**Hand-over after the visit to the joint purchasing office of the rail and water utilities**

Their repair workshops weld pipework, brackets and frames by hand and can't find enough welders. They want a six-axis arc welding robot arm, complete with wire feeder and torch, for cells that they already own. They buy by open tender, so an outside inspector measures the acceptance figures on any arm he picks. With our other cell customers, plan for 1,500 arms a year.

What the arm must do:
- Reach 2,009 mm from the base's turning axis to the wrist centre.
- Carry 10 kg, centred up to 100 mm ahead of the tool mounting face and 100 mm off its axis.
- Turn its axes, from the base outward, at 195, 175, 180, 400, 400 and 600°/s.
- Swing at least 300° on its foot, to serve a table on either side.
- Weld a fillet all round a 300 mm pipe, 1,200 mm in front of the base, without stopping.
- Bring the wire back to a taught point within ±0.1 mm.

What it must fit:
- Pedestals with four M16 threads on a 290 mm square.
- Workshop hoists that lift 300 kg, with feeder and torch on the arm.
- Control cabinets with 200 V servo amplifiers and one size 24 B connector.
- Welding sources of 350 A, 1.14 mm wire, and a torch cable 42 mm thick with a 16 mm power pin.

The shops are full of spatter and grinding dust. Today's hoses catch on clamps near the torch, and that has to end. The tender calls up ISO 10218-1: no axis may drop when power is cut, and the three largest axes need limits that don't rely on the controller.

The utilities' own fitters must be able to change any motor with the arm on its pedestal, and find zero again without teaching the welds anew.

---

## What reach and payload ask

J1 to J6 are the axes from the base outward. J2 stands 150 mm ahead of J1, the upper arm is 790 mm long, and the forearm's line lies 250 mm above J3 with 1,040 mm to the wrist centre. Stretched, that gives 150 + 790 + √(250² + 1,040²) = 2,009.6 mm.

With estimated link masses, J2 then holds (48 kg × 0.40 m + 34 × 0.91 + 19 × 1.45 + 7 × 1.9 + 10 × 2.08) × 9.81 ≈ 1,100 N m. J3 holds about 365 N m. The payload's centre is 224 mm from J5, so it asks 22 N m there and 9.8 N m of J6.

## Where the cable and the wrist motors go

| Choice | Alternative | Why it loses |
|---|---|---|
| Torch cable through forearm and tool flange | Cable outside the arm | One turn round the pipe winds π × (108 + 42) = 470 mm of cable round the wrist, and that slack catches on clamps |
| J5 and J6 motors in the forearm's side | Motors behind the elbow | Two hollow shafts with their bearings must then surround the cable inside J4 |
| Wrist held by one side beam | Fork | Beam and wrist take 116 + 54 = 170 mm. A fork's second arm would add its own thickness to that and close the cable's free side |
| J2 without a balancer | Spring or gas balancer | The reducer is rated at 1,225 N m against 1,100 N m |

The price of the second choice is that four motor leads have to cross J4.

## Torque and speed, axis by axis

| Axis | Needed, N m | Motor × ratio, N m | Rated / peak, N m | Motor speed, rpm |
|---|---|---|---|---|
| J1 | 2,270 peak | 8 × 126.6 = 1,013 | 810 / 2,400 | 4,110 |
| J2 | 1,100 | 12 × 140 = 1,680 | 1,225 / 3,060 | 4,080 |
| J3 | 365 | 4 × 126 = 504 | 400 / 1,030 | 3,780 |
| J4 | about 35 | 1.3 × 60 = 78 | 55 / 160 | 4,000 |
| J5 | about 24 | 1.3 × 63.5 = 83 | 48 / 120 | 4,230 |
| J6 | 9.8 | 1.3 × 42.8 = 56 | 32 / 50 | 4,280 |

The figures for J4 and J5 include the links' own weight. J1 carries no weight. Its figure is for bringing about 200 kg m² to 195°/s in 0.3 s. The motors run to 4,500 rpm.

J1 to J3 use cycloidal reducers whose own bearings carry the links. J2's carrier is held by twelve M12 on a 94 mm circle: 12 × 55 kN × 0.15 × 0.047 m = 4,650 N m by friction, above the peak. J3's eight M10 on 72 mm give 8 × 38 kN × 0.15 × 0.036 m = 1,640 N m.

## A wrist that leaves its middle free

J4, J5 and J6 turn in crossed roller bearings of 90, 50 and 60 mm bore. The tool flange has a 50 mm bore. The tightest place on the cable's way is a 43.5 mm bush at the rear of J4, for the 42 mm cable.

Each wrist motor drives a shaft, a 21/29 spur pair and a long hypoid pinion in the side beam. One pinion turns J5 at 46:1. The other turns a cross shaft at 31:1, and a pair of 32-tooth mitre gears takes that round the corner to the flange. J5's ring gear passes its peak to the hub through five spring pins: 120 / (5 × 0.0218 m) = 1.1 kN each.

J5's motion therefore also turns J6's gears. Where the two add up, J6's motor limits their sum to 4,500 / 42.8 = 105 rpm, or 630°/s.

## Stops that spare the castings

J1 meets soft S355 blades at 152 mm radius, which take 2,400 / 0.152 = 15.8 kN at the drive's peak. J2 and J3 meet mild steel posts with polyurethane sleeves. J2's post sees (3,060 + 1,100) / 0.124 = 34 kN. Blades and posts are meant to bend in a crash and be replaced.

## Iron up to the elbow, aluminium beyond it

The upper arm is a closed iron box, because J1's acceleration twists it. Beyond J3, weight decides: 10 kg more in the forearm would add 10 × 9.81 × 1.45 = 142 N m, and J2 has about 125 N m to spare.

| Pieces | Material | Process at 1,500 a year | What it asks of the shape |
|---|---|---|---|
| Base | Cast iron | Sand cast, milled | 1.2° draft, stock on joint faces |
| Turret, upper arm | Ductile iron | Sand cast, milled | Openings that carry the core |
| Elbow, forearm, side beam, wrist body | A356 | Sand cast, milled | The same draft; bosses under threads |
| Motor cover, motor guard | A356 | Gravity die cast, milled | 2 to 5° draft, an open inner side |
| Spur gears | 16MnCr5 | Hobbed, case-hardened | Bores ground afterwards |
| Mitre gears | 42CrMo4 | Turned and ball-milled from heat-treated bar | Round tooth roots |
| Hubs, tool flange | 42CrMo4 | Turned, seal tracks hardened and ground | Lead-ins for the lips |
| Connector panel, sheet brackets, cable clamps, sheet covers | Steel or 5052 sheet | Laser-cut, some bent | Constant thickness |
| Torch conductor | Copper | Sawn, bent in its insulation | Straight until it is sleeved |

Motors, reducers, hypoid sets, bearings, seals, feeder and connectors are bought.

## 350 A to the wire

The conductor is an 18 mm copper tube with a 12 mm bore: 350 A / 141 mm² = 2.5 A/mm², and 3.5 A/mm² at its tapped end. It lies under insulation, so the mount, the outer jacket and the nozzle carry no current.

## Leads across the joints

Power, signals and gas rise through a 62 mm pipe in J1. They loop past J2 in a 36 mm sleeve, run inside the upper arm and loop again to the elbow. Clamps at both ends of the arm keep each loop's slack at its own joint. The 18 mm welding cable leaves the sleeve in the loop at J2, runs up the arm's outside in two clamps and rejoins it in the loop at J3. The four wrist leads are wound loosely round the J4 pipe, and a plastic tube keeps the torch cable off them.

## Building and repairing it

Base, J1 reducer and turret are joined first, then the J1 motor and the connector panel. The upper arm follows with both its reducers. Elbow, forearm and wrist are built on the bench and hung on J3. Covers, feeder and torch come last.

J1 to J4 motors draw out with their gears; J4's oil is drained first, with the forearm tipped down, because the drain lies above the gearbox's floor. The J5 and J6 motors slide back 15 mm out of their couplings and leave through the opening under the side cover. The brakes sit in the motors, so the link has to be propped. J2 and J3 need no lock for this, because their stops hold them. For J2's motor the upper arm is laid fully back, on a side where the cell is free, with the forearm pointing up. For J3's motor the upper arm leans back and the forearm is lowered fully. The link's own weight then keeps it on its post, which sees at most 1,100 / 0.124 = 8.9 kN at J2 and 365 / 0.104 = 3.5 kN at J3, against the 34 kN above. The drive's range ends 1.5° short of the post. Before the motor's screws are loosened, a hoist's sling is therefore drawn taut and the brake released in short steps, until the link rests on its post. The sling stays on as a second hold. A dead motor can't drive its link to the stop, so the hoist must carry the link there while the brake is released. J2 may have to pass upright on the way, where its weight changes sides. The brake is then released in short steps, with the sling taut and the hook kept above the elbow; this has to be tried on a first arm. Each joint has a pair of 3 mm slots that a gauge plate lines up at zero.

## Against the brief

| Target | Verdict |
|---|---|
| Reach 2,009 mm | Met at nominal sizes |
| 10 kg at 100 / 100 mm | Drive torques not shown yet: on estimated masses J2 has 10% in hand, J3 only 35 / 400 = 9% and J1 130 / 2,400 = 5%. The links must be weighed and the acceleration of J2 to J6 added; bearing lives to be tested |
| Axis speeds | Met one axis at a time; J5 and J6 together are limited to 630°/s where they add. The buyer must be asked whether that is enough: both at full speed would need 1,000 / 6 × 42.8 = 7,130 rpm from J6's motor |
| 300° swing | Met, 340° |
| Full pipe weld | Met in travel: J6 turns from −132° to 228° within ±270° |
| ±0.1 mm | To be tested. The mitre pair's 0.06 mm of play at 40 mm radius is 0.08 mm at the wire, 54 mm off the axis. J1's spur pair has 0.2 mm at 93 mm radius, which through 36.75:1 is 0.12 mm at full reach. These two alone fill the band, so J1's pair must mesh closer, and the play of all six axes be added up, before the test |
| 300 kg | Missed until the arm has a safe lift. The arm with feeder and torch is 259 kg by estimate, but the threads for lifting eyes are in the foot, below the centre of gravity. A frame bolted to the foot must carry the slings above that centre; its shape round the folded arm has to be worked out. Frame and slings may weigh 300 − 259 = 41 kg. All of it has to be weighed together, and the folded lift needs a trial |
| M16 on 290 mm; 24 B connector; 200 V | Met |
| 350 A, 1.14 mm wire, 42 mm cable, 16 mm pin | Sizes met; heating to be tested |
| No loose hose near the torch | Missed: the cable is covered along the forearm, but its arch over J5 stays open. A smooth guard on the side beam must keep clamps off it. Its shape has to be worked out, clear of the moving cable and the turning wrist. It may cost J5 some travel, but not the 45° to 77° that the pipe weld uses |
| Spatter and dust | Lip seals, gasket and grommets fitted; to be tested |
| ISO 10218-1 | Six brakes, and stops on J1 to J3; assessment to be done. That no axis drops isn't shown: the motors' maker must state the brakes' torque, and J2's needs at least 1,100 / 140 = 7.9 N m. Whether the stops halt a loaded axis from full speed has to be calculated, then tried. J4 to J6 rely on the controller |
| Motor change | Met in access; J2 and J3 rest on their stops. Carrying a dead J2 to its stop by hoist is to be tried |
| Zero without new teaching | To be tested. The gauge plate only finds zero roughly: if it has 0.05 mm of play 150 mm from J1's axis, that is 0.7 mm at full reach, against ±0.1 mm. A dial gauge with 0.01 mm divisions therefore goes with the arm, and a stand to bolt down in the cell. It brings the torch back to a reading noted for each axis when the welds were taught. At 1,200 mm from J1's axis it must be good to 0.1 × 1,200 / 2,009 = 0.06 mm; one division there is 0.01 × 2,009 / 1,200 = 0.017 mm at full reach |
| 1,500 a year | Processes chosen for it; not costed. Nor is it shown that any arm the inspector picks will pass: reach leaves 0.6 mm for all tolerances, which have to be added up |

The weakest spot is the harness. Its loops bend to an estimated 87 mm radius, 2.4 times the sleeve's diameter. The leads must lie loose and be of a flexing grade, and their life is untested. So is that of the torch cable, which J4 and J6 twist. The cables' makers must confirm the bends, and a flexing test over full travel must follow before release.

The model that follows doesn't have the lifting frame, the cable guard or the dial gauge's stand yet, and J1's spur pair still has its 0.2 mm of play. It isn't released until all three are drawn, that play is cut, the frame is load-tested, the cables have passed their flexing test, and the guard, the dial gauge and J2's way to its stop are tried on a first arm.

design.py (build123d, millimetres) builds the pieces and their assembly, and ends with product, the parts list, where each made piece names the folder of its shop programs. Its other words: bodies: what moves as one, the first standing still; joins: how the copies of a body hold; joints: a tree, each at 0 in the pose drawn; couples: gears, screws, belts and cables; cables: drawn only; order: each copy with the way it comes from, and how far; show: about six seconds of the product at work; stands: false if it is held, hung or bolted down; mounted: what a wall, door or bench holds; yearly: how many are made in a year; spec: the ratings, loads, sizes and flows of such a product; drives: what moves each axis; tools: tool points with their payload; unit: two parts of one bought reducer or screw. Part 1 of 5:

FILE: design.py
"""Six-axis hollow-wrist arc welding robot, long arm: 10 kg, 2,009 mm, with wire feeder and torch.

Each link has its own frame: X forward, Y to the robot's left, Z up.
Across an axis, places are (y, z) on X, (x, z) on Y and (x, y) on Z.
"""
import math
from collections import defaultdict, namedtuple
from contextlib import contextmanager
from functools import cache

from build123d import *


# ---------------------------------------------------------------- ways to state sizes
Cut = namedtuple("Cut", "kind face top floor size spots through cored", defaults=(((0, 0),), False, 0))
Round = namedtuple("Round", "start outside inside cuts", defaults=((), ()))  # rows: (diameter, up to z)
Spur = namedtuple("Spur", "module teeth start end")
Taper = namedtuple("Taper", "bore outside wide cup")  # ISO 355: d, D, T and C
Sheet = namedtuple("Sheet", "thickness corners holes windows bends radius", defaults=((), (), (), 0))
Thread = namedtuple("Thread", "male d pitch start end")  # start: where the tool enters
Servo = namedtuple("Servo", "frame corner pilot circle screw flange length cap shaft reach neck key end_screw")
Cyclo = namedtuple("Cyclo", "face body_from flange_from flange_to end carrier inner body flange pilot circle screw screws "
                            "carrier_circle carrier_screw carrier_holes sleeve pinion pinion_to")


def ring(circle, count, first=0.0, about=(0, 0)):
    """Places on a bolt circle."""
    turns = [math.radians(first + 360 * k / count) for k in range(count)]
    return [(about[0] + circle / 2 * math.cos(t), about[1] + circle / 2 * math.sin(t)) for t in turns]


def polar(radius, angle, about=(0, 0)):
    return ring(2 * radius, 1, angle, about)[0]


def carrier_spots(size, about=(0, 0)):
    """Screw holes and dowel holes of a reducer's carrier: every fifth is a dowel hole, and the first of these is used."""
    spots = ring(size.carrier_circle, size.carrier_holes, 0, about)
    return [spot for spot in spots if spot not in spots[::5]], spots[::5]


def grid(us, vs):
    return [(u, v) for u in us for v in vs]


def oblong(u0, u1, v0, v1, r=0):
    return [(u0, v0, r), (u1, v0, r), (u1, v1, r), (u0, v1, r)]


def both_sides(half, across=0):
    """A symmetric outline from the corners of one half."""
    return [*half, *((-c[0], *c[1:]) if across == 0 else (c[0], -c[1], *c[2:]) for c in half[::-1])]


def port(face, surface, seat, end, spots, through=True):
    """A plug's spot face and its thread."""
    return [Cut("sink", face, surface, seat, 18, spots), Cut("port", face, seat, end, 10, spots, through)]


def sight_port(face, surface, seat, end, spot, through=True):
    return [Cut("sink", face, surface, seat, 28, [spot]), Cut("port", face, seat, end, 16, [spot], through)]


def earth_point(face, surface, seat, spot):
    """A bare spot face and an M5 thread for a bonding wire."""
    return [Cut("sink", face, surface, seat, 16, [spot]), Cut("tap", face, seat, seat + math.copysign(9, seat - surface), 5, [spot])]


def zero_mark(face, surface, start, end, deep=2):
    """One of the two slots across a joint; a gauge plate lies in both when the axis is at zero."""
    return Cut("slot", face, surface, surface + (deep if face[0] == "-" else -deep), MARK, [start, end])


def dowel_slot(size, spot):
    """The radial slot for the dowel of a reducer's carrier."""
    d, (u, v) = size.carrier_screw, spot
    return Cut("slot", "-Y", -size.face, d + 1.5 - size.face, d + DOWEL_PLAY, [(u - DOWEL_RUN, v), (u + DOWEL_RUN, v)])


def lip_lead_in(track, start, end, rising=True):
    """The row of a round piece over which a seal's lip climbs onto its track."""
    small = track - 2 * (end - start) * math.tan(math.radians(LIP_ANGLE))
    return (small, track) if rising else (track, small), end


def unfolded(thickness, radius, legs, angles):
    """Bend lines and flat length of a strip whose legs are measured on its upper face."""
    lines, x, before = [], 0, 0
    for leg, angle in zip(legs, angles):
        setback = (radius + thickness * (angle < 0)) * math.tan(math.radians(abs(angle)) / 2)
        allowance = math.radians(abs(angle)) * (radius + K_FACTOR * thickness)
        x += leg - before - setback
        lines.append((x + allowance / 2, angle))
        x, before = x + allowance, setback
    return lines, x + legs[-1] - before


# ---------------------------------------------------------------- shop standards
DRAFT, DIE_DRAFT, LEAD_IN, K_FACTOR, BACKLASH = 1.2, 2, 0.5, 0.43, 0.05
SHUT_OFF_DRAFT, EDGE_BREAK = 3, 0.2  # of a core that shuts on its cavity; round the arm cover and the milled faces of the sand castings
SLIP, TIGHT, K5 = 0.04, 0.08, 0.01  # a pilot's play, a press fit, a bearing's journal
H7, PILOT = 0.02, 0.015  # a seat over 100 mm is cut to the middle of H7; a motor's or reducer's spigot lies in the middle of h7
NIP, SHIM = 0.2, 0.5  # a clamped bearing ring stands proud of its seat, at its least width too; shims are chosen about this size to set each mesh
CUP_TIGHT, TAPER_32004, TAPER_32904 = 0.02, Taper(20, 42, 15, 12), Taper(20, 37, 12, 9)
LIP_ANGLE = 20  # DIN 3760 lead-in; the tracks of the large lip seals are induction-hardened and plunge-ground to Ra 0.4
PITCH = {3: 0.5, 4: 0.7, 5: 0.8, 6: 1, 8: 1.25, 10: 1.5, 12: 1.75, 14: 2, 16: 2}
CLEAR = {3: 3.4, 4: 4.5, 5: 5.5, 6: 6.6, 8: 9, 10: 11, 12: 13.5, 16: 18}
HEAD = {3: (5.5, 2.5), 4: (7, 3), 5: (8.5, 4), 6: (10, 5), 8: (13, 6), 10: (16, 8), 12: (18, 10), 16: (24, 14)}  # ISO 4762
PORT_PITCH = {10: 1, 16: 1.5}  # DIN 908 plugs M10 x 1, oil sight glasses M16 x 1.5
DOWEL_PLAY, MARK = 0.02, 3  # in the piece that comes off the dowel; width of a zero mark
DOWEL_RUN = 1  # a dowel beside a pilot has so much room toward and away from it
KEY_RISE = {3: 1.4, 5: 2.3, 6: 2.8, 8: 3.3, 10: 3.3}  # DIN 6885: depth of the hub's keyway

# ---------------------------------------------------------------- skeleton
J2_X, J2_Z, UPPER_ARM, J4_Z, J5_X, FLANGE_X = 150, 525, 790, 250, 1040, 100
POSE = {"J1": -42, "J2": -12, "J3": 20, "J4": 0, "J5": 82, "J6": -22.5}
RANGE = {"J1": (-170, 170), "J2": (-100, 160), "J3": (-190, 85), "J4": (-200, 200), "J5": (-140, 140), "J6": (-270, 270)}
J2, J3, J4 = (J2_X, J2_Z), (0, UPPER_ARM), (0, J4_Z)
# A stop post's thick shank is pressed into a boss up to its collar. The mild steel head bears the drive's peak with gravity; in a crash it bends at about 60 kN,
# which is 160 MPa on the socket, and the post is pulled by its M12 and renewed
STOP_D, STOP_DEEP, STOP_HEAD, STOP_COLLAR, STOP_LONG, STOP_BOSS = 36, 60, 30, 2, 26, 64
STOP_SLEEVE, OVERRUN = 42, 1.5  # J2 and J3 meet their stops so many degrees past the range
STOP = Round(1 - STOP_DEEP, [(STOP_D + 0.05, 0), (STOP_SLEEVE, STOP_COLLAR), (STOP_HEAD, STOP_LONG)], (), [Cut("tap", "+Z", STOP_LONG, STOP_LONG - 17, 12)])
J2_STOP_R, J2_STOP_Y, J3_STOP_R, J3_STOP_Y, J3_STOP_AT = 124, -48, 104, -70, 24
J2_STOP_ANGLE, J3_STOP_ANGLE = [math.degrees(math.asin(STOP_SLEEVE / 2 / r)) + OVERRUN for r in (J2_STOP_R, J3_STOP_R)]  # from a lug's flank at the range's end to the post

# ---------------------------------------------------------------- motors and reducers
J1_SERVO = Servo(130, 16, 110, 145, 8, 12, 225, 45, 24, 45, 7, 8, 8)
J2_SERVO = Servo(174, 23, 114.3, 200, 12, 16, 140, 38, 35, 70, 8, 10, 8)
J3_SERVO = Servo(104, 10, 95, 115, 8, 10, 128, 34, 19, 40, 6, 6, 6)
WRIST_SERVO = Servo(60, 5, 50, 70, 5, 9, 98, 22, 9, 25, 5, 3, 3)  # J4, J5 and J6
J2_CYCLO = Cyclo(22, 35, 66, 82, 92, 156, 140, 166, 196, 160, 181, 8, 20, 94, 12, 15, 46, 24, 74)
J3_CYCLO = Cyclo(57, 68, 95, 108, 116, 108, 100, 120, 146, 116, 133, 6, 16, 72, 10, 10, 30, 18, 103)
CARRIER_THICK, HOLD_FLANGE_THICK = 28, 13

# ---------------------------------------------------------------- base and J1
FOOT, FOOT_HIGH, FOOT_BOLTS = 343, 22, grid((-145, 145), (-145, 145))
# The folded robot is craned by four DIN 580 M12 on these lugs, where they turn clear of the cone; the eyes on turret and elbow lift only their own units
TRANSPORT_EYES, EYE_SEAT = grid((-110, 110), (-154, 154)), 50
BASE_TOP, BASE_CONE, BASE_WALL, BASE_CEILING = 257, (334, 280), 12, 233
PANEL_X, PANEL_Z = -212, 115
PANEL_SCREWS = grid((-88, 88), (-79, 0, 79))
DECK_Z, DECK_TOP, J1_MOTOR_Z = 328, 374, 392
J1_CASE, J1_CASE_PILOT, J1_CARRIER, J1_CARRIER_PILOT, J1_CARRIER_Z, J1_HEADS_Z = 242, 204, 186, 176, 252, 300
J1_CARRIER_SCREWS, J1_RACE = ring(140, 12, 15), (268, 312)  # the main bearings lie between these heights
J1_MOTOR_ANGLE = 150
J1_CASE_SCREWS = ring(222, 12, J1_MOTOR_ANGLE)[1:]  # none under the pinion
J1_WHEEL_TEETH, J1_PINION_TEETH = Spur(2, 93, 336, 350), Spur(2, 27, 335.5, 352)
J1_MOTOR = ring(J1_WHEEL_TEETH.module * (J1_WHEEL_TEETH.teeth + J1_PINION_TEETH.teeth), 1, J1_MOTOR_ANGLE)[0]
J1_WHEEL_SCREWS, J1_BEARINGS_Z, J1_SEAL_Z = ring(94, 6), (292, 356), 367
J1_WHEEL = Round(336, [(190, 350), (85, J1_BEARINGS_Z[1])], [(80 + SLIP, J1_BEARINGS_Z[1])], [Cut("drill", "-Z", 336, 350, CLEAR[5], J1_WHEEL_SCREWS, True)])
J1_PINION = Round(335.5, [(58, 352), (42, 385)], [(35, 346.5), (J1_SERVO.shaft, 385)])
J1_PIPE = Round(246, [(96 + TIGHT, J1_CARRIER_Z), (71, J1_SEAL_Z - 7), (70, 385), lip_lead_in(70, 385, 390, False)], [(62, 390)])
J1_OUTLET, J1_OUTLET_Z, J1_OUTLET_Y = polar(70, 60), 243, 133  # old grease leaves through the carrier and the base's ceiling
BASE_MARK_X = 134
# Two like blades of soft steel with radial flanks stop J1, one behind on the base and one in front under the turret. They bear the drive's peak;
# in a crash at speed they bend, as a fuse for the castings, and are renewed
J1_STOP_R, J1_STOP_D, J1_STOP_DEEP, J1_BLADE, J1_BLADE_ANGLE, J1_STOP_BOSS = 152, 32, 44, (36, 47), 7, 76
J1_BUFFER = (28, 24, 5)  # on each flank of the base's blade
J1_STOP = Round(1 - J1_STOP_DEEP, [(J1_STOP_D + 0.05, 0), J1_BLADE], (),
                [Cut("slot", "+Z", J1_BLADE[1], 3, 16, [polar(8, side * (90 + J1_BLADE_ANGLE / 2), polar(J1_STOP_R + far, side * J1_BLADE_ANGLE / 2, (-J1_STOP_R, 0))) for far in (-26, 26)])
                 for side in (-1, 1)])
BASE_CUTS = [
    Cut("face", "-Z", -3, 0, (-222, 173, -173, 173)),
    Cut("sink", "-Z", BASE_CEILING - 2, BASE_CEILING, 22, J1_CARRIER_SCREWS),
    Cut("face", "+Z", BASE_TOP + 3, BASE_TOP, (-192, 156, -142, 142)),
    Cut("seat", "+Z", BASE_TOP, J1_CARRIER_Z, J1_CARRIER_PILOT + H7, cored=62),
    Cut("seat", "+Z", J1_CARRIER_Z, J1_PIPE.start, 96, cored=62),
    Cut("drill", "+Z", J1_CARRIER_Z, BASE_CEILING, CLEAR[12], J1_CARRIER_SCREWS, True),
    Cut("ream", "+Z", BASE_TOP, BASE_TOP - J1_STOP_DEEP, J1_STOP_D, [(-J1_STOP_R, 0)]),
    Cut("sink", "+Z", J1_CARRIER_Z, J1_CARRIER_Z - 1.5, 12.5, [J1_OUTLET]),
    Cut("sink", "+Z", J1_CARRIER_Z - 1.5, J1_OUTLET_Z, 6, [J1_OUTLET]),
    Cut("slot", "+Z", BASE_TOP, J1_OUTLET_Z - 10, 20, [(J1_OUTLET[0] + u, J1_OUTLET_Y + 10) for u in (-8, 28)]),  # the outlet plug's seat
    zero_mark("+Z", BASE_TOP, (BASE_MARK_X, 0), (BASE_MARK_X + 22, 0)),
    Cut("pocket", "+Z", FOOT_HIGH + 1, -0.5, (FOOT / 2 - 2.5, FOOT / 2 + 22, 60, 140, 11))]  # locating edge
BASE_TOOLING = [Cut("drill", "+Z", BASE_TOP + 3, BASE_CEILING - 3, CLEAR[6], ring(140, 6, 30), True)]  # hold it on the mill, under the reducer
BASE_PORT = [Cut("port", "+Y", J1_OUTLET_Y, J1_OUTLET[1] - 4, 10, [(J1_OUTLET[0], J1_OUTLET_Z)])]
FOOT_CUTS = [Cut("drill", "+Z", FOOT_HIGH, 0, CLEAR[16], FOOT_BOLTS, True), Cut("sink", "+Z", FOOT_HIGH, FOOT_HIGH - 2, 34, FOOT_BOLTS),
             Cut("sink", "+Z", EYE_SEAT + 2, EYE_SEAT, 34, TRANSPORT_EYES)]
# A clamp under the ceiling takes J1's twist off the panel's terminals
BASE_CLAMP_Z, BASE_CLAMP_SCREWS, BASE_CABLES = BASE_CEILING - 2, ring(104, 2), {26: (0, 11), 18: (0, -17), 8: (-20, -6), 9: (20, -6)}  # diameter: place
BASE_TAPS = [Cut("tap", "-X", PANEL_X, PANEL_X + 16, 6, [(y, PANEL_Z + z) for y, z in PANEL_SCREWS], True),
             Cut("tap", "-Z", BASE_CLAMP_Z, BASE_CLAMP_Z + 10, 6, BASE_CLAMP_SCREWS)]
EYE_TAPS = [Cut("tap", "+Z", EYE_SEAT, EYE_SEAT - 24, 12, TRANSPORT_EYES)]
ROBOT_SOCKET, BATTERY_HOLDER, BOARD_AT = (0, 55), (40, -38), (38, 15)  # on the panel
WELD_SOCKET, GAS_INLET, CONTROL_SOCKET, EARTH_STUD = (-58, -54), (-22, -28), (-56, -2), (-18, -62)
ROBOT_SOCKET_SCREWS, BATTERY_SCREWS, BOARD_SCREWS = grid((-65, 65), (-16, 16)), grid((-34, 34), (-34, 34)), grid((-33, 33), (-10, 10))
# Size 24 B, cut-out 112 x 35, six modules: three of 4 poles at 40 A, two of 12 poles at 10 A, one of 25 signal poles
ROBOT_SOCKET_WINDOW, MODULE_PITCH = (112, 35), 14.7
SOCKET_MODULES = [(4, grid((0,), (-10.5, -3.5, 3.5, 10.5)))] * 3 + [(1.6, grid((-4, 0, 4), (-9, -3, 3, 9)))] * 2 + [(1, grid((-5, -2.5, 0, 2.5, 5), (-10, -5, 0, 5, 10)))]
BOARD = (76, 34, 1.6)
CELLS = grid((-14, 14), (-14, 14))
PANEL_TAPS = {4: [(u + at[0], v + at[1]) for at, spots in ((ROBOT_SOCKET, ROBOT_SOCKET_SCREWS), (BATTERY_HOLDER, BATTERY_SCREWS)) for u, v in spots]}
STANDOFFS = [(u + BOARD_AT[0], v + BOARD_AT[1]) for u, v in BOARD_SCREWS]
PANEL = Sheet(4, oblong(-99, 99, -89, 89, 8),
              [(CLEAR[6], [*PANEL_SCREWS, EARTH_STUD]), (20, [WELD_SOCKET, CONTROL_SOCKET]), (12, [GAS_INLET]), (CLEAR[3], STANDOFFS), *PANEL_TAPS.items()],
              [oblong(*(middle + side * wide / 2 for middle, wide in zip(ROBOT_SOCKET, ROBOT_SOCKET_WINDOW) for side in (-1, 1)), 2),
               oblong(BATTERY_HOLDER[0] - 31, BATTERY_HOLDER[0] + 31, BATTERY_HOLDER[1] - 31, BATTERY_HOLDER[1] + 31, 14)])

# ---------------------------------------------------------------- turret and J2
DECK_NOSE = 184
DECK_PLAN = [(DECK_NOSE, 0), (DECK_NOSE - 4, 40, 30), (70, 150, 30), (-70, 150, 30), (-150, 70, 30), (-158, 0), (-150, -70, 30), (-70, -150, 30),
             (30, -150, 20), (98, -82, 20), (DECK_NOSE - 3, -34, 20)]
WALL_Y, J2_MOTOR_Y, J2_HEADS_Y, WALL_TOP = -26, 40, 4, 620
WALL_SIDE = [(40, 332), (DECK_NOSE - 5, 332), (256, 452, 6), (256, WALL_TOP, 22), (80, WALL_TOP, 30), (40, 570, 30)]
GUSSET_SIDE = [(140, 333), (DECK_NOSE - 5, 333), (255.5, 452, 6), (255.5, 560), (242, 560), (242, 454, 6)]
GUSSET_FRONT = [(30, 320), (118, 320), (68, 452, 80), (41, 540), (30, 540)]
J2_LUG_ANGLE = 24.5  # from the upper arm's middle to each flank of its lug
J2_STOPS = [polar(J2_STOP_R, 90 - end + side * (J2_LUG_ANGLE + J2_STOP_ANGLE), J2) for end, side in zip(RANGE["J2"], (1, -1))]
J2_CARRIER_SCREWS, (J2_DOWEL, *_) = carrier_spots(J2_CYCLO, J2)
TURRET_EYE, TURRET_CLAMP, TURRET_CLAMP_Z = (218, -2), (-88, -62), 370
HARNESS, WELD_CABLE, TORCH_CABLE = 36, 18, 42
CLAMP_SPAN, CLAMP_PAD, HARNESS_SPAN, HARNESS_PAD = 66, 38, 74, 46
J1_GREASE_PORTS, J2_GREASE_INLET, TURRET_EARTH = [(-8, 84), (-35, -80)], (J2_X, 20), (-130, -26)
LEAD_BRACKET_AT, LEAD_BRACKET_HOLES = (42, 110), [(9, -12), (9, 12)]  # carries the J2 motor's leads
LEAD_BRACKET_SCREWS = [(LEAD_BRACKET_AT[0] - v, LEAD_BRACKET_AT[1] + u) for u, v in LEAD_BRACKET_HOLES]
_bends, _long = unfolded(3, 4, [26, 42, 52], [90, -90])
LEAD_BRACKET = Sheet(3, oblong(0, _long, -20, 20, 5), [(CLEAR[6], LEAD_BRACKET_HOLES)], [oblong(_long - u - 4, _long - u, -3, 3, 1.5) for u in (6, 28)], _bends, 4)
J2_DATUM = Cut("seat", "+Y", J2_HEADS_Y, WALL_Y - 1, 52, [J2], cored=42)  # bored with the motor's seat; the carrier's seat is centred on it
TURRET_CUTS = [
    Cut("face", "-Z", DECK_Z - 7, DECK_Z, (-176, DECK_NOSE + 2, -152, 152)),
    Cut("seat", "-Z", DECK_Z, DECK_Z + 4.5, J1_CASE_PILOT + H7, cored=186),
    Cut("bore", "-Z", DECK_Z + 4.5, J1_BEARINGS_Z[1], 196, cored=68),
    Cut("seat", "-Z", J1_BEARINGS_Z[1], J1_BEARINGS_Z[1] + 10.4, 100, cored=68),
    Cut("seat", "-Z", J1_BEARINGS_Z[1] + 10.4, J1_SEAL_Z + 8, 90, cored=68),
    Cut("bore", "-Z", J1_SEAL_Z + 8, J1_MOTOR_Z + 7, 76, cored=68),
    Cut("tap", "-Z", DECK_Z, DECK_Z + 20, 8, J1_CASE_SCREWS),
    Cut("ream", "-Z", DECK_Z, DECK_Z + J1_STOP_DEEP, J1_STOP_D, [(J1_STOP_R, 0)]),
    zero_mark("-Z", DECK_Z, (DECK_NOSE - 8, 0), (DECK_NOSE + 3, 0)),
    Cut("pocket", "+Y", J2_MOTOR_Y + 3, J2_MOTOR_Y, (20, 239, 436, 650, 24)),
    Cut("seat", "+Y", J2_MOTOR_Y, J2_HEADS_Y, J2_SERVO.pilot + H7, [J2], cored=42),
    J2_DATUM,
    Cut("tap", "+Y", J2_MOTOR_Y, J2_MOTOR_Y - 22, J2_SERVO.screw, ring(J2_SERVO.circle, 4, 45, J2)),
    Cut("seat", "-Y", WALL_Y, -J2_CYCLO.face, J2_CYCLO.carrier + H7, [J2], cored=J2_DATUM.size),
    Cut("drill", "-Y", -J2_CYCLO.face, J2_HEADS_Y, CLEAR[J2_CYCLO.carrier_screw], J2_CARRIER_SCREWS, True),
    dowel_slot(J2_CYCLO, J2_DOWEL),
    Cut("bore", "-Y", J2_STOP_Y - 3, J2_STOP_Y, STOP_BOSS, J2_STOPS),
    Cut("ream", "-Y", J2_STOP_Y, J2_STOP_Y + STOP_DEEP, STOP_D, J2_STOPS),
    Cut("pocket", "+Z", J1_MOTOR_Z + 6, J1_MOTOR_Z, (-186, -32, -20, 140, 11)),
    Cut("seat", "+Z", J1_MOTOR_Z, J1_MOTOR_Z - 6, J1_SERVO.pilot + H7, [J1_MOTOR]),
    Cut("bore", "+Z", J1_MOTOR_Z - 6, J1_PINION.start - 1.5, 66, [J1_MOTOR]),
    Cut("tap", "+Z", J1_MOTOR_Z, J1_MOTOR_Z - 16, J1_SERVO.screw, ring(J1_SERVO.circle, 4, 45, J1_MOTOR)),
    Cut("pocket", "+Z", DECK_TOP, TURRET_CLAMP_Z, (TURRET_CLAMP[0] - 19, TURRET_CLAMP[0] + 19, TURRET_CLAMP[1] - 49, TURRET_CLAMP[1] + 49, 11)),
    Cut("tap", "+Z", TURRET_CLAMP_Z, TURRET_CLAMP_Z - 9.5, 6, ring(HARNESS_SPAN, 2, 90, TURRET_CLAMP)),
    Cut("pocket", "+Z", DECK_TOP, TURRET_CLAMP_Z, (LEAD_BRACKET_AT[0] - 23, LEAD_BRACKET_AT[0] + 23, LEAD_BRACKET_AT[1] - 3, LEAD_BRACKET_AT[1] + 50, 11)),
    Cut("tap", "+Z", TURRET_CLAMP_Z, TURRET_CLAMP_Z - 11, 6, LEAD_BRACKET_SCREWS),
    *earth_point("+Z", DECK_TOP, TURRET_CLAMP_Z, TURRET_EARTH),
    zero_mark("+Z", WALL_TOP, (J2_X, WALL_Y - 3), (J2_X, WALL_Y + 18), 3.5),
    Cut("sink", "+Z", WALL_TOP, WALL_TOP - 2, 28, [TURRET_EYE]),
    Cut("tap", "+Z", WALL_TOP - 2, WALL_TOP - 22, 10, [TURRET_EYE]),
    *port("+Z", WALL_TOP, WALL_TOP - 2, J2_Z + 54, [J2_GREASE_INLET], False),
    *port("+Z", DECK_TOP, DECK_TOP - 4, J1_BEARINGS_Z[1], J1_GREASE_PORTS)]
TURRET_TOOLING = [Cut("drill", "+Z", DECK_TOP, DECK_Z - 6, CLEAR[6], [ring(260, 1, angle)[0] for angle in (50, 85, 200, 270)], True)]  # hold it on the mill

# ---------------------------------------------------------------- upper arm
ARM_PARTING, ARM_WALL, ARM_BACK = -118, 12, -203
ARM_BEVEL = [(94, -86, 114, -2), (74, -90.5, 235, 9), (63, -105, 635, 9), (71, -106, 705, -2)]  # along the shank's inner edges: x, y, z and width
ARM_SIDE = both_sides([(104, -101, 97), (96, 110, 150), (73, 235, 300), (63, 650, 200), (77, 740, 100), (77, 867, 75)])
ARM_FRONT = [(-79, -110), (-79, 102), (-86, 112), (-107, 690), (-105, 710), (-105, 880), (-126, 880), (-166, 826, 30), (-198, 750, 30),
             (ARM_BACK - 3, 700, 30), (ARM_BACK - 3, 150, 20), (-141, 35, 30), (-137, -110)]
ARM_FLOOR = [(-70, -120), (-113, -120), (-113, 100, 8), (-98, 140, 8), (-117, 653, 6), (-132, 710, 8), (-132, 890), (-70, 890)]
ARM_BACK_WALL = (ARM_BACK + 2, ARM_BACK + 12, 150, 692, 4)  # a back wall closes the shank against twist; the harness runs inside
ARM_HAND_HOLES = [oblong(-28, 28, z, z + 84, 26) for z in (284, 544)]  # under the cover; they also carry the core
J2_LUG = both_sides([(*polar(r, 90 - J2_LUG_ANGLE), 4) for r in (113, 144)])
J3_LUG_FLANKS = [J3_STOP_AT - end + side * J3_STOP_ANGLE for end, side in zip(RANGE["J3"], (1, -1))]
J3_LUG = [(*polar(r, angle, J3), 5) for r, angle in ((90, J3_LUG_FLANKS[0]), (111, J3_LUG_FLANKS[0]), (118, sum(J3_LUG_FLANKS) / 2 + 180),
                                                     (111, J3_LUG_FLANKS[1]), (90, J3_LUG_FLANKS[1]), (88, sum(J3_LUG_FLANKS) / 2 + 180))]
ARM_EARTH = (40, 50)
# A block clamp inside each end of the shank keeps the harness's slack at its joint
BLOCK_CLAMP, BLOCK_CLAMP_SCREWS, ARM_CLAMPS_Z, ARM_CLAMP_SEAT = (71, 52, 30), ring(52, 2), (190, 645), ARM_BACK + 6.5
ARM_CLAMP_SCREWS, ARM_HARNESS_Y = [(x, z) for x, _ in BLOCK_CLAMP_SCREWS for z in ARM_CLAMPS_Z], ARM_BACK_WALL[1] + BLOCK_CLAMP[1] / 2
ARM_WINDOWS, ARM_COVER_SCREWS = [(0, 310), (0, 570)], [(s * x, z) for x, z in ((70, 185), (58, 430), (54, 665)) for s in (-1, 1)]
WELD_CLAMPS = [(12, 275), (12, 540)]
WELD_CLAMP_SCREWS = [spot for at in WELD_CLAMPS for spot in ring(CLAMP_SPAN, 2, 0, at)]
ARM_PORTS = [(J2_CYCLO, -111, ring(100, 2)), (J3_CYCLO, -130, ring(64, 2, 0, J3))]  # grease
ARM_CUTS = [
    Cut("face", "-Y", ARM_BACK - 3, ARM_BACK, (-96, 96, 130, 735)),
    Cut("tap", "-Y", ARM_BACK, ARM_BACK + 13, 6, ARM_COVER_SCREWS),
    Cut("tap", "-Y", ARM_BACK, ARM_BACK_WALL[1], 6, WELD_CLAMP_SCREWS, True),
    Cut("sink", "-Y", ARM_BACK_WALL[0], ARM_CLAMP_SEAT, 11, ARM_CLAMP_SCREWS),
    Cut("drill", "-Y", ARM_CLAMP_SEAT, ARM_BACK_WALL[1], CLEAR[6], ARM_CLAMP_SCREWS, True),
    *(Cut("sink", "-Y", seat - 2, seat, 16, spots) for _, seat, spots in ARM_PORTS),
    *earth_point("-Y", ARM_PORTS[0][1] - 2, ARM_PORTS[0][1], ARM_EARTH),
    *(cut for size, at, deep in ((J2_CYCLO, (0, 0), 21), (J3_CYCLO, J3, 14)) for cut in (
        Cut("bore", "+Y", 3 - size.flange_to, -size.flange_to, size.flange + 5, [at]),
        Cut("seat", "+Y", -size.flange_to, -size.end - 1, size.pilot + H7, [at]),
        Cut("tap", "+Y", -size.flange_to, -size.flange_to - deep, size.screw, ring(size.circle, size.screws, 180 / size.screws, at)))),
    zero_mark("+Y", -52, (0, 101), (0, 133), 2.5),
    zero_mark("+Y", -80, (0, UPPER_ARM - 121), (0, UPPER_ARM - 85), 2.5),
    Cut("pocket", "+Y", -78, -138, (-50, 50, -121, -98.5, 11))]  # where the gate was
ARM_WINDOW_CUTS = [Cut("bore", "+Y", top, top - 18, 52, [spot]) for top, spot in zip((-90, -100), ARM_WINDOWS)]
ARM_PORT_TAPS = [Cut("port", "-Y", seat, -size.end - 1, 10, spots, True) for size, seat, spots in ARM_PORTS]
ARM_COVER = Sheet(3, both_sides([(83, 170, 8), (70, 240, 100), (62, 680, 8)]), [(CLEAR[6], ARM_COVER_SCREWS + WELD_CLAMP_SCREWS)])


def saddle(wide, span, pad):
    foot = (span - pad) / 2 + 5
    bends, long = unfolded(2, 2.5, [foot, pad, pad + 6, pad, foot], [90, -90, -90, 90])
    return Sheet(2, oblong(0, long, -wide / 2, wide / 2, 3), [(CLEAR[6], [(8, 0), (long - 8, 0)])], (), bends, 2.5)


HARNESS_CLAMP, WELD_CLAMP = saddle(26, HARNESS_SPAN, HARNESS_PAD), saddle(66, CLAMP_SPAN, CLAMP_PAD)  # each squeezes its cable in a rubber insert

# ---------------------------------------------------------------- elbow and J4
ELBOW_PARTING, ELBOW_REAR, ELBOW_FRONT, ELBOW_TOP, GEARBOX_Z, GEARBOX_Y = -35, 145, 270, 350, 90, 86
LUG_Y, BRACKET_Y, J3_MOTOR_Y, J3_HEADS_Y, PAD_Z = -60, -58, -25, -42, 78
ELBOW_END = [(-36, 358), (-39, 345), (-95, 289, 8), (-95, 211, 8), (LUG_Y, 176, 15), (LUG_Y, 80), (89, 80), (89, 124, 4), (68, 138, 8),
             (68, 184, 15), (95, 211, 8), (95, 289, 8), (39, 345), (36, 358)]
ELBOW_SIDE = [(139, 84), (262, 84), (262, 122, 5), (248, 136, 8), (248, 160, 8), (275, 178), (275, 325), (236, 355), (139, 355)]
ELBOW_PLAN = both_sides([(100, 100), (243, 100), (280, 70)], 1)
LUG_SIDE = [(-60, -60, 16), (62, -60, 30), (258, 70, 8), (258, 110), (128, 110, 8), (112, 76, 8), (-60, 76, 4)]
PAD_SIDE = [(-58, 57, 4), (127, 57, 4), (127, 83), (150, 83), (150, 116), (116, 116, 6), (104, 83, 5), (-58, 83, 3)]
PAD_SCREWS, TOP_HOLES, REAR_SCREWS = grid((-35, 75), (-8, 42)), grid((160, 220), (-24, 24)), ring(182, 8, 22.5)
J4_BEARING_X, J4_FACE_X, J4_HEADS_X, FOREARM_ROOT = 240, 218, 225, 272
J4_WHEEL_TEETH, J4_PINION_TEETH = Spur(1, 60, 98, 108), Spur(1, 20, 96, 107.5)
J4_PINION_AT, J4_TAPERS_Z = (205.7, 25), (120, 145)
J4_MOTOR = (J4_PINION_AT[0] - (J4_WHEEL_TEETH.teeth + J4_PINION_TEETH.teeth) / 2, J4_PINION_AT[1])
J4_MOTOR_Z, J4_PLATE, J4_PLATE_SCREWS = 82, (130, 252, -15, 78, 11), [(150, 68), (195, 69), (242, 66), (242, -5), (178, -9.5), (140, -9.5)]
J4_PLATE_DOWELS = [(172, 68), (230, -9)]  # set the spur pair's centre distance
J4_CLAMP_SCREWS, J4_RING_SCREWS, J4_RETAINER_SCREWS = ring(143, 8), ring(77.5, 8, 22.5), ring(59, 4, 45)
GUARD_SCREWS, CABLE_BRACKET_SCREWS, ELBOW_EYE, ELBOW_GLASS = [(160, 101), (240, 101)], [(175, 80), (175, 125)], (215, 150), (208, J4_Z)
ELBOW_FILLER = (215, 0)
ELBOW_DRAIN, ELBOW_EARTH = (J4_PINION_AT[1], 103), (172, 152)
J3_STOP, (J3_CARRIER_SCREWS, (J3_DOWEL, *_)) = polar(J3_STOP_R, J3_STOP_AT), carrier_spots(J3_CYCLO)
# Encoder and power-and-brake leads of J5 and J6 lie side by side: round the J4 pipe, through its slot, and on between it and the guide tube.
# They are made up with their plugs, drawn through the empty pipe and laid into the slot's open end; the guide tube goes in after them
WRIST_LEADS = ((-9.8, 5), (-3.6, 7), (3.6, 7), (9.8, 5))  # lane, diameter
LEAD_X, LEAD_R, LEAD_SLANT, J4_PIPE_BORE = 163.5, 26.4, 30, 60
LEAD_SLOT, GUIDE_OFFSET, GUIDE_BUSH_LONG = (-13.5, 13.5, 135, LEAD_X + 13.5, 3.5), polar(1.5, 242), 8  # the guide tube stands off the leads' side
J4_HUB = Round(237, [(90 + K5, J4_BEARING_X + 16), lip_lead_in(100 - SLIP, J4_BEARING_X + 16, J4_BEARING_X + 19), (100 - SLIP, FOREARM_ROOT + 3)], [(65, FOREARM_ROOT + 3)],
               [Cut("drill", "-Z", 237, FOREARM_ROOT + 3, CLEAR[6], J4_RING_SCREWS, True)])
J4_CLAMP_RING = Round(234, [(155, J4_BEARING_X)], [(118, J4_BEARING_X)], [Cut("drill", "-Z", 234, J4_BEARING_X, CLEAR[5], J4_CLAMP_SCREWS, True)])
J4_PIPE = Round(141, [(63, 177.5), ((63, 64.9), 181), (64.9, J4_HUB.start - 2), ((64.9, 65 + TIGHT), J4_HUB.start), (65 + TIGHT, FOREARM_ROOT + 3)],
                [(J4_PIPE_BORE, FOREARM_ROOT + 3)], [Cut("pocket", "+X", 31.5, 26, LEAD_SLOT)])  # the slotted end is thinner than the seal's lip
GUIDE_TUBE = Round(J4_PIPE.start, [(48, 300)], [(46, 300)])  # keeps the torch cable off the leads
CABLE_DRUM = Round(ELBOW_REAR, [(159.8, 186.3), (157, 189)], [(156, 178), (80, 186), (70, 189)])
# The pinion's two cups are pressed against a rib in the retainer. The locknut draws the cones onto the spacer, which is ground to give their preload;
# a shim under the retainer's flange sets the mesh
J4_RIB, J4_RETAINER_D = (J4_TAPERS_Z[0] + TAPER_32004.wide, J4_TAPERS_Z[1]), 48
J4_SPACER = Round(J4_RIB[0], [(25, J4_RIB[1])], [(20.1, J4_RIB[1])])
J4_RETAINER = Round(J4_TAPERS_Z[0] - SHIM - 4, [(68, J4_TAPERS_Z[0] - SHIM), (J4_RETAINER_D - PILOT, J4_RIB[1] + TAPER_32004.cup)],
                    [(TAPER_32004.outside - CUP_TIGHT, J4_RIB[0]), (36, J4_RIB[1]), (TAPER_32004.outside - CUP_TIGHT, J4_RIB[1] + TAPER_32004.cup)],
                    [Cut("drill", "-Z", J4_TAPERS_Z[0] - SHIM - 4, J4_TAPERS_Z[0] - SHIM, CLEAR[4], J4_RETAINER_SCREWS, True)])
J4_WHEEL = Round(98, [(62, 108), (27, J4_TAPERS_Z[0])], [(14, J4_TAPERS_Z[0])])
J4_PINION = Round(J4_MOTOR_Z + WRIST_SERVO.neck, [(17, 96), (22, 107.5)], [(WRIST_SERVO.shaft, 107.5)])
J4_PLATE_CUTS = [Cut("seat", "-Z", J4_MOTOR_Z, GEARBOX_Z + 0.5, WRIST_SERVO.pilot, [J4_MOTOR]),
                 Cut("tap", "-Z", J4_MOTOR_Z, GEARBOX_Z, WRIST_SERVO.screw, ring(WRIST_SERVO.circle, 4, 45, J4_MOTOR), True),
                 Cut("drill", "-Z", J4_MOTOR_Z, GEARBOX_Z, CLEAR[5], J4_PLATE_SCREWS, True),
                 Cut("ream", "-Z", J4_MOTOR_Z, GEARBOX_Z + 1.5, 5 + DOWEL_PLAY, J4_PLATE_DOWELS)]
J3_DATUM = Cut("seat", "-Y", -J3_CYCLO.face, J3_HEADS_Y + 4, 36, cored=26)  # bored with the carrier's seat; the motor's seat is centred on it
ELBOW_CUTS = [
    Cut("seat", "-Y", LUG_Y, -J3_CYCLO.face, J3_CYCLO.carrier + H7, cored=26),
    J3_DATUM,
    Cut("pocket", "-Y", LUG_Y, BRACKET_Y, (155, 235, 62, 168, 11)),
    Cut("tap", "-Y", BRACKET_Y, BRACKET_Y + 16, 6, CABLE_BRACKET_SCREWS),
    Cut("tap", "-Y", BRACKET_Y, BRACKET_Y + 16, 8, [ELBOW_EYE]),
    Cut("tap", "-Y", BRACKET_Y, BRACKET_Y + 9, 5, [ELBOW_EARTH]),
    dowel_slot(J3_CYCLO, J3_DOWEL),
    Cut("bore", "-Y", J3_STOP_Y - 3, J3_STOP_Y, STOP_BOSS + 2, [J3_STOP]),
    Cut("ream", "-Y", J3_STOP_Y, J3_STOP_Y + STOP_DEEP, STOP_D, [J3_STOP]),
    Cut("pocket", "+Y", J3_MOTOR_Y + 3, J3_MOTOR_Y, (-72, 54, -72, 54, 11)),
    Cut("seat", "+Y", J3_MOTOR_Y, J3_HEADS_Y, J3_SERVO.pilot, cored=J3_DATUM.size),
    Cut("drill", "+Y", J3_HEADS_Y, -J3_CYCLO.face, CLEAR[J3_CYCLO.carrier_screw], J3_CARRIER_SCREWS, True),
    Cut("tap", "+Y", J3_MOTOR_Y, J3_MOTOR_Y - 18, J3_SERVO.screw, ring(J3_SERVO.circle, 4, 45)),
    Cut("pocket", "+Y", GEARBOX_Y + 3, GEARBOX_Y, (128, 275, 72, 136, 11)),
    Cut("tap", "+Y", GEARBOX_Y, GEARBOX_Y - 9.5, 5, GUARD_SCREWS),
    *sight_port("+Y", 95, 93, 76, ELBOW_GLASS, False),
    Cut("face", "-X", ELBOW_REAR - 7, ELBOW_REAR, (-97, 97, 148, 358)),
    Cut("seat", "-X", ELBOW_REAR, 189, 160, [J4], cored=148),
    Cut("bore", "-X", 189, J4_BEARING_X + NIP, 155.4, [J4], cored=110),
    Cut("seat", "-X", J4_BEARING_X + NIP, J4_BEARING_X + 16, 130 + H7, [J4], cored=110),
    Cut("tap", "-X", J4_BEARING_X, J4_BEARING_X + 11.5, 5, [(y, J4_Z + z) for y, z in J4_CLAMP_SCREWS]),
    Cut("tap", "-X", ELBOW_REAR, ELBOW_REAR + 14, 5, [(y, J4_Z + z) for y, z in REAR_SCREWS]),
    Cut("face", "+X", ELBOW_FRONT + 7, ELBOW_FRONT, (-85, 85, 168, 335)),
    Cut("seat", "+X", ELBOW_FRONT, J4_BEARING_X + 15.5, 120, [J4], cored=110),
    *port("+X", 262, 258, 238, [ELBOW_DRAIN], False),
    zero_mark("+X", ELBOW_FRONT, (0, J4_Z + 66), (0, J4_Z + 82)),
    Cut("pocket", "-Z", GEARBOX_Z - 7, GEARBOX_Z, (128, 275, -16, 100, 11)),
    Cut("bore", "-Z", GEARBOX_Z, J4_TAPERS_Z[0], 70, [J4_PINION_AT], cored=38),
    Cut("bore", "-Z", GEARBOX_Z, 115, 30, [J4_MOTOR]),
    Cut("seat", "-Z", J4_TAPERS_Z[0], J4_RIB[1] + TAPER_32004.wide + 1, J4_RETAINER_D, [J4_PINION_AT]),
    Cut("sink", "-Z", J4_RIB[1] + TAPER_32004.wide + 1, 188, 32, [J4_PINION_AT]),
    Cut("tap", "-Z", J4_TAPERS_Z[0], J4_TAPERS_Z[0] + 10, 4, [(J4_PINION_AT[0] + u, J4_PINION_AT[1] + v) for u, v in J4_RETAINER_SCREWS]),
    Cut("tap", "-Z", GEARBOX_Z, GEARBOX_Z + 14, 5, J4_PLATE_SCREWS),
    Cut("ream", "-Z", GEARBOX_Z, GEARBOX_Z + 7.5, 5, J4_PLATE_DOWELS),
    zero_mark("-Z", LUG_SIDE[0][1], (0, LUG_Y - 2), (0, J3_MOTOR_Y + 5), 2.5),
    Cut("face", "+Z", ELBOW_TOP + 6, ELBOW_TOP, (138, 246, -42, 42)),
    Cut("tap", "+Z", ELBOW_TOP, ELBOW_TOP - 10, 6, TOP_HOLES),
    *port("+Z", ELBOW_TOP, ELBOW_TOP - 3, J4_Z + 76, [ELBOW_FILLER], False),
    Cut("face", "+Z", PAD_Z + 6, PAD_Z, (-60, 96, -62, 64)),
    Cut("tap", "+Z", PAD_Z, 56, 8, PAD_SCREWS[:2] + PAD_SCREWS[3:], True),
    Cut("tap", "+Z", PAD_Z, 58, 8, PAD_SCREWS[2:3])]  # ends in the stop's boss
REAR_GLAND, GLAND_WINDOW = (-67.5, 0), oblong(-8.5, 8.5, -16, 16, 8)  # passes the leads' plugs
LEAD_CONNECTOR, LEAD_CONNECTOR_HIGH = (-24, 16, -78, -42), 36  # on the rear cover: the wrist motors' leads plug into the harness here
LEAD_SOCKETS, LEAD_PLUG_Y = [(10, -52), (10, -68), (26, -52), (26, -68)], -42  # height over the cover and z
REAR_COVER_TAPS = {4: grid((23,), (-70, -50))}
REAR_COVER = Sheet(4, [(*spot, 8) for spot in ring(202, 8, 22.5)], [(CLEAR[5], REAR_SCREWS), (65, [(0, 0)]), *REAR_COVER_TAPS.items()],
                   [[(REAR_GLAND[0] + u, REAR_GLAND[1] + v, r) for u, v, r in GLAND_WINDOW]])
GUARD_WALL, GUARD_RIM = 5, -20
GUARD_SIDE = [(100, -54), (224, -54, 10), (224, -8, 8), (272, 32, 12), (272, 89), (100, 89)]
GUARD_EAR = oblong(148, 252, 80, 110, 7)
_bends, _long = unfolded(3, 4, [40, 62], [90])
CABLE_BRACKET = Sheet(3, oblong(0, _long, -33, 33, 5), [(CLEAR[6], [(12, -22.5), (12, 22.5)])],
                      [oblong(_long - u - 6, _long - u, v - 2, v + 2, 1.5) for u, v in grid((5, 17), (-17, 17))], _bends, 4)

# ---------------------------------------------------------------- wire feeder
FEEDER_Z, FEEDER_SPLIT, FEEDER_TOP, FEEDER_PLAN = PAD_Z + 8, 190, 290, (-62, 100, -45, 110)
FEEDER_SCREWS = grid((-45, 60), (-55, 120))
FEEDER_PLATE_X, FEEDER_LEGS, SOCKETS_Y, SOCKETS_Z = 92, (190, 105), 160, (-5, 31)
_bends, _long = unfolded(FEEDER_Z - PAD_Z, 10, FEEDER_LEGS, [90])
FEEDER_SOCKETS, GAS_VALVE = [(_long + PAD_Z - FEEDER_LEGS[1] - z, SOCKETS_Y) for z in SOCKETS_Z], (135, SOCKETS_Y)
# The control cable plugs into the lower socket. In a box behind it, its cores go on to the feeder's socket above and to the gas valve's lead
SOCKETS_X, BOX_X, BOX_Z, BOX_DEEP, BOX_SCREWS = FEEDER_PLATE_X - FEEDER_LEGS[0], FEEDER_PLATE_X - FEEDER_LEGS[0] - (FEEDER_Z - PAD_Z), sum(SOCKETS_Z) / 2, 33, grid((-20, 20), (0,))
BOX_TAPS = [Cut("tap", "+X", FEEDER_PLATE_X - BOX_X, FEEDER_LEGS[0], 4, [(SOCKETS_Y + u, FEEDER_Z - BOX_Z) for u, _ in BOX_SCREWS], True)]
FEEDER_PLATE_TAPS = {6: [(FEEDER_PLATE_X - x, y) for x, y in FEEDER_SCREWS]}
FEEDER_PLATE_SUNK = [(FEEDER_PLATE_X - x, y) for x, y in PAD_SCREWS]
FEEDER_PLATE = Sheet(FEEDER_Z - PAD_Z, [(0, -66, 6), (156, -66, 6), (156, 132, 4), (_long, 132, 6), (_long, 188, 6), (105, 188, 6), (60, 132, 6), (0, 132, 6)],
                     [(CLEAR[8], FEEDER_PLATE_SUNK), (20, FEEDER_SOCKETS), (12, [GAS_VALVE]), *FEEDER_PLATE_TAPS.items()], (), _bends, 10)

# ---------------------------------------------------------------- forearm
WEB_Y, POCKET_Y, COVER_Y, SIDE_Y, BEAM_X, TUBE_END = -30, -38, -106, -116, 850, 425
FOREARM_PARTING = WEB_Y - 1.5
FOREARM_ROWS = [(FOREARM_ROOT - 6, [(62, 26, 6), (26, 60.8, 6), (FOREARM_PARTING, 62), (-36, 61.8, 6), (-62, 30, 6)]),
                (300, [(62, 26, 6), (26, 60.8, 6), (FOREARM_PARTING, 62), (-36, 61.8, 6), (-62, 30, 6)]),
                (388, [(57, 27, 6), (25, 60.8, 6), (FOREARM_PARTING, 62), (COVER_Y - 1, 60.3, 6), (SIDE_Y, 51, 6)]),
                (BEAM_X + 6, [(54, 27, 6), (24, 60.8, 6), (FOREARM_PARTING, 62), (COVER_Y - 1, 60.3, 6), (SIDE_Y, 51, 6)])]

MOTOR_POCKET, MOTOR_COVER_X, LIP_Z = (405, 788, -50, 50, 8), (392, 822), 56
MOTOR_COVER_SCREWS = grid((420, 545, 670, 795), (-55.6, 55.6))
MOTOR_COVER_Y = COVER_Y - 1  # it squeezes the gasket by a third
MOTOR_GASKET = Sheet(1.5, oblong(MOTOR_COVER_X[0] + 1, MOTOR_COVER_X[1] - 1, -61, 61, 3), [(CLEAR[4], MOTOR_COVER_SCREWS)], [oblong(*MOTOR_POCKET)])
BAY_WINDOW, BAY_LEADS = (500, 556, 27, 45, 8.5), grid((510, 522, 534, 546), (36,))  # a grommet seals the leads into the motor bay
WRIST_WHEEL_TEETH, DRIVE_TEETH = Spur(1, 29, 833, 842), Spur(1, 21, 832, 843)
PINION_Y, HYPOID_OFFSET = -93, 19
MOTOR_Y = PINION_Y + (WRIST_WHEEL_TEETH.teeth + DRIVE_TEETH.teeth) / 2
WRIST_DRIVES = {"J5": (735, HYPOID_OFFSET), "J6": (545, -HYPOID_OFFSET)}  # x of the motor's face and z of its axis
DRIVE_AXES, PINION_AXES = [grid((y,), (-HYPOID_OFFSET, HYPOID_OFFSET)) for y in (MOTOR_Y, PINION_Y)]
# Each drive shaft runs in a clamped 6000 behind its pinion and a floating 6900, so the coupling carries torque alone. Its jaws plug together:
# a motor slides back with its bracket, guided by two dowels in a groove, and lifts out through the cover
GEAR_POCKET_X, DRIVE_BEARINGS_X, DRIVE_SEAL_X, DRIVE_CLAMP = 826, (818, 800), 793.5, (MOTOR_Y, 0)
COUPLING_D, COUPLING_X, COUPLING_HUB, COUPLING_SPIDER, MOTOR_SLIDE = 30, (14, 49), 11, 10, 15  # size 14; x counts from the motor's face
DRIVE_KEY = (COUPLING_X[1] - 10, COUPLING_X[1])
SPUR_PLUG, SPUR_PLUG_Z = (838, -58), 59.5  # the spur pairs share the wrist's oil through the pinions' open bearings; this plug fills, vents and, turned under, drains them
RETAINER_THICK, RETAINER_EAR, RETAINER_ROOM = 5.9, (PINION_Y + 8, 40.5), BEAM_X - 12  # ground flat
RETAINER_SCREWS = [*grid((PINION_Y - 12, PINION_Y + 12), (0,)), *both_sides([RETAINER_EAR], 1)]
RETAINER = Sheet(6, both_sides([(PINION_Y + u, *rest) for u, *rest in ((17, 27, 3), (13.5, 33, 3), (13.5, 46, 5.4), (2.5, 46, 5.4), (2.5, 35.5, 1.5), (-17, 35.5, 16.5))], 1), [(24, PINION_AXES)])
BRACKET, BRACKET_SCREWS, BRACKET_DOWELS = (60, 40, 10), grid((21, 33), (-22, 22)), grid((17, 35), (0,))  # angle 60 x 40 x 10
# The beam's five M8 stand on hardened washers and are drawn to 18 kN with a short hexagon bit from the side; two M6 from the motor bay clamp the joint's outer edge
BEAM_SCREWS, BEAM_DOWELS = [(-42, 0), *grid((-42, -70), (-49.5, 49.5))], grid((-42,), (-30, 30))
BAY_SCREWS, BAY_SCREW_X = grid((-100,), (-43, 43)), 790.5
CONDUIT_COVERS_X, CONDUIT_COVER_LONG, CONDUIT_SCREWS = (434, 630), 195, (20, 175)
_bends, _long = unfolded(3, 4, [51, 29 * math.sqrt(2), 54, 29 * math.sqrt(2), 51], [45] * 4)
CONDUIT_COVER = Sheet(3, oblong(0, _long, 0, CONDUIT_COVER_LONG, 6), [(CLEAR[4], grid((8, _long - 8), CONDUIT_SCREWS))], (), _bends, 4)
FOREARM_CUTS = [
    Cut("face", "-Y", SIDE_Y - 1, COVER_Y, (*MOTOR_COVER_X, -63, 63)),
    Cut("tap", "-Y", COVER_Y, COVER_Y + 10, 4, MOTOR_COVER_SCREWS),
    *(cut for x, z in WRIST_DRIVES.values() for cut in (
        Cut("pocket", "-Y", POCKET_Y - 3, POCKET_Y, (x - 24, x + 46, z - 30.5, z + 30.5, 8.5)),  # long enough to draw the coupling apart
        Cut("tap", "+Y", WEB_Y, POCKET_Y, 5, [(x + u, z + v) for u, v in BRACKET_SCREWS], True),
        Cut("ream", "+Y", WEB_Y, POCKET_Y - 1.5, 4, [(x + u, z + v) for u, v in BRACKET_DOWELS]))),
    Cut("pocket", "-Y", POCKET_Y, WEB_Y + 1, BAY_WINDOW),
    *(Cut("pocket", "-Y", COVER_Y, y + 6.5, (BAY_SCREW_X - 16, BAY_SCREW_X, z - 9, z + 9, 3.2)) for y, z in BAY_SCREWS),
    Cut("face", "-X", FOREARM_ROOT - 7, FOREARM_ROOT, (-64, 64, -64, 64)),
    Cut("seat", "-X", FOREARM_ROOT, FOREARM_ROOT + 3, 100, cored=56),
    Cut("tap", "-X", FOREARM_ROOT + 3, FOREARM_ROOT + 20, 6, J4_RING_SCREWS),
    zero_mark("-X", FOREARM_ROOT, (0, 58), (0, 65), 6),
    Cut("face", "+X", BEAM_X + 7, BEAM_X, (SIDE_Y - 2, WEB_Y + 2, -64, 64)),
    Cut("pocket", "+X", BEAM_X, GEAR_POCKET_X - NIP, (PINION_Y - 17.5, -53, -36.5, 36.5, 17)),
    Cut("pocket", "+X", BEAM_X, SPUR_PLUG[0] - 7, (-80, -53, 10, 36.5, 9)),  # under the plug
    *(Cut("slot", "+X", BEAM_X, RETAINER_ROOM, 12, [(y, z / 2), (y, z)]) for y, z in RETAINER_SCREWS[2:]),
    Cut("seat", "+X", GEAR_POCKET_X - NIP, DRIVE_BEARINGS_X[0], 26, DRIVE_AXES),
    Cut("seat", "+X", DRIVE_BEARINGS_X[0], DRIVE_BEARINGS_X[1] - 0.5, 22, DRIVE_AXES),
    Cut("seat", "+X", DRIVE_BEARINGS_X[1] - 0.5, DRIVE_SEAL_X, 19, DRIVE_AXES),
    Cut("drill", "+X", DRIVE_SEAL_X, MOTOR_POCKET[1], 12, DRIVE_AXES, True),
    Cut("tap", "+X", GEAR_POCKET_X - NIP, GEAR_POCKET_X - 11, 5, [DRIVE_CLAMP]),
    Cut("drill", "+X", BEAM_X, BAY_SCREW_X, CLEAR[6], BAY_SCREWS, True),
    Cut("tap", "+X", BEAM_X, BEAM_X - 21, 8, BEAM_SCREWS),
    Cut("ream", "+X", BEAM_X, BEAM_X - 9, 6, BEAM_DOWELS),
    Cut("slot", "+X", BEAM_X, SPUR_PLUG[0] - 10, 20, [(SPUR_PLUG[1] + u, SPUR_PLUG_Z + 10) for u in (-8, 8)]),  # the plug's seat
    *(Cut("pocket", "+Y", WEB_Y + 19, WEB_Y + 0.5, (TUBE_END + 0.2, 840, *sorted((s * LIP_Z, s * (LIP_Z + 18))), 8.5)) for s in (1, -1))]
FOREARM_PORT = [Cut("port", "+Z", SPUR_PLUG_Z, 28, 10, [SPUR_PLUG])]
FOREARM_TAPS = [Cut("tap", face, s * LIP_Z, s * (LIP_Z - 9), 4, [(x + u, WEB_Y + 9) for x in CONDUIT_COVERS_X for u in CONDUIT_SCREWS], True) for face, s in (("+Z", 1), ("-Z", -1))]
MOTOR_COVER_CUTS = [Cut("face", "+Y", MOTOR_COVER_Y + 3, MOTOR_COVER_Y, (*MOTOR_COVER_X, -66, 66)),
                    Cut("drill", "+Y", MOTOR_COVER_Y, SIDE_Y, CLEAR[4], MOTOR_COVER_SCREWS, True),
                    Cut("sink", "-Y", SIDE_Y, COVER_Y - 4, 10, MOTOR_COVER_SCREWS)]
_half, _foot, _wall = BRACKET[0] / 2, *BRACKET[1:]
BRACKET_SECTION = [(0, -_half), (_wall, -_half), (_wall, _half - _wall), (_foot, _half - _wall), (_foot, _half), (0, _half)]
BRACKET_CUTS = [Cut("seat", "-X", 0, BRACKET[2] + 0.5, WRIST_SERVO.pilot),
                Cut("tap", "-X", 0, BRACKET[2], WRIST_SERVO.screw, ring(WRIST_SERVO.circle, 4, 135)[:2], True),
                Cut("tap", "-X", 0, BRACKET[2], WRIST_SERVO.screw, ring(WRIST_SERVO.circle, 4, 135)[2:]),
                Cut("drill", "+Y", BRACKET[0] / 2, BRACKET[0] / 2 - BRACKET[2], CLEAR[5], BRACKET_SCREWS, True),
                Cut("pocket", "+Y", BRACKET[0] / 2, BRACKET[0] / 2 - 4, (BRACKET_DOWELS[0][0] - 3, BRACKET[1] + 4, -2 - DOWEL_PLAY / 2, 2 + DOWEL_PLAY / 2, 1.6))]
DRIVE_PIN, DRIVE_PIN_LONG, DRIVE_PIN_X, SHAFT_LEAD_IN = 3, 14, 829, 0.2  # the pin runs through both walls of the pinion's hub
DRIVE_SHAFTS = {axis: Round(x + DRIVE_KEY[0] - 2, [(WRIST_SERVO.shaft - 0.02, x + COUPLING_X[1]), ((WRIST_SERVO.shaft - 0.02, 9.98), x + COUPLING_X[1] + 1.5),
                                                   (9.98, DRIVE_BEARINGS_X[1] - 1), (10 + K5, DRIVE_TEETH.end)], (),
                            [Cut("slot", "+X", 5.3, 2.7, WRIST_SERVO.key, [(0, x + DRIVE_KEY[0] + 1.5), (0, x + DRIVE_KEY[1] - 1.5)]), Cut("drill", "+X", 5.3, -5.3, DRIVE_PIN, [(0, DRIVE_PIN_X)], True)])
                for axis, (x, z) in WRIST_DRIVES.items()}
DRIVE_SPACER = Round(DRIVE_BEARINGS_X[1] + 6, [(13, DRIVE_BEARINGS_X[0])], [(10.2, DRIVE_BEARINGS_X[0])])
DRIVE_PINION = Round(GEAR_POCKET_X, [(13.6, DRIVE_TEETH.start), (23, DRIVE_TEETH.end)], [(10, DRIVE_TEETH.end)], [Cut("drill", "+X", 7, -7, DRIVE_PIN, [(0, DRIVE_PIN_X)], True)])
WRIST_WHEEL = Round(WRIST_WHEEL_TEETH.start, [(31, WRIST_WHEEL_TEETH.end), (22, BEAM_X), (18, BEAM_X + 1)], [(14, BEAM_X + 1)])
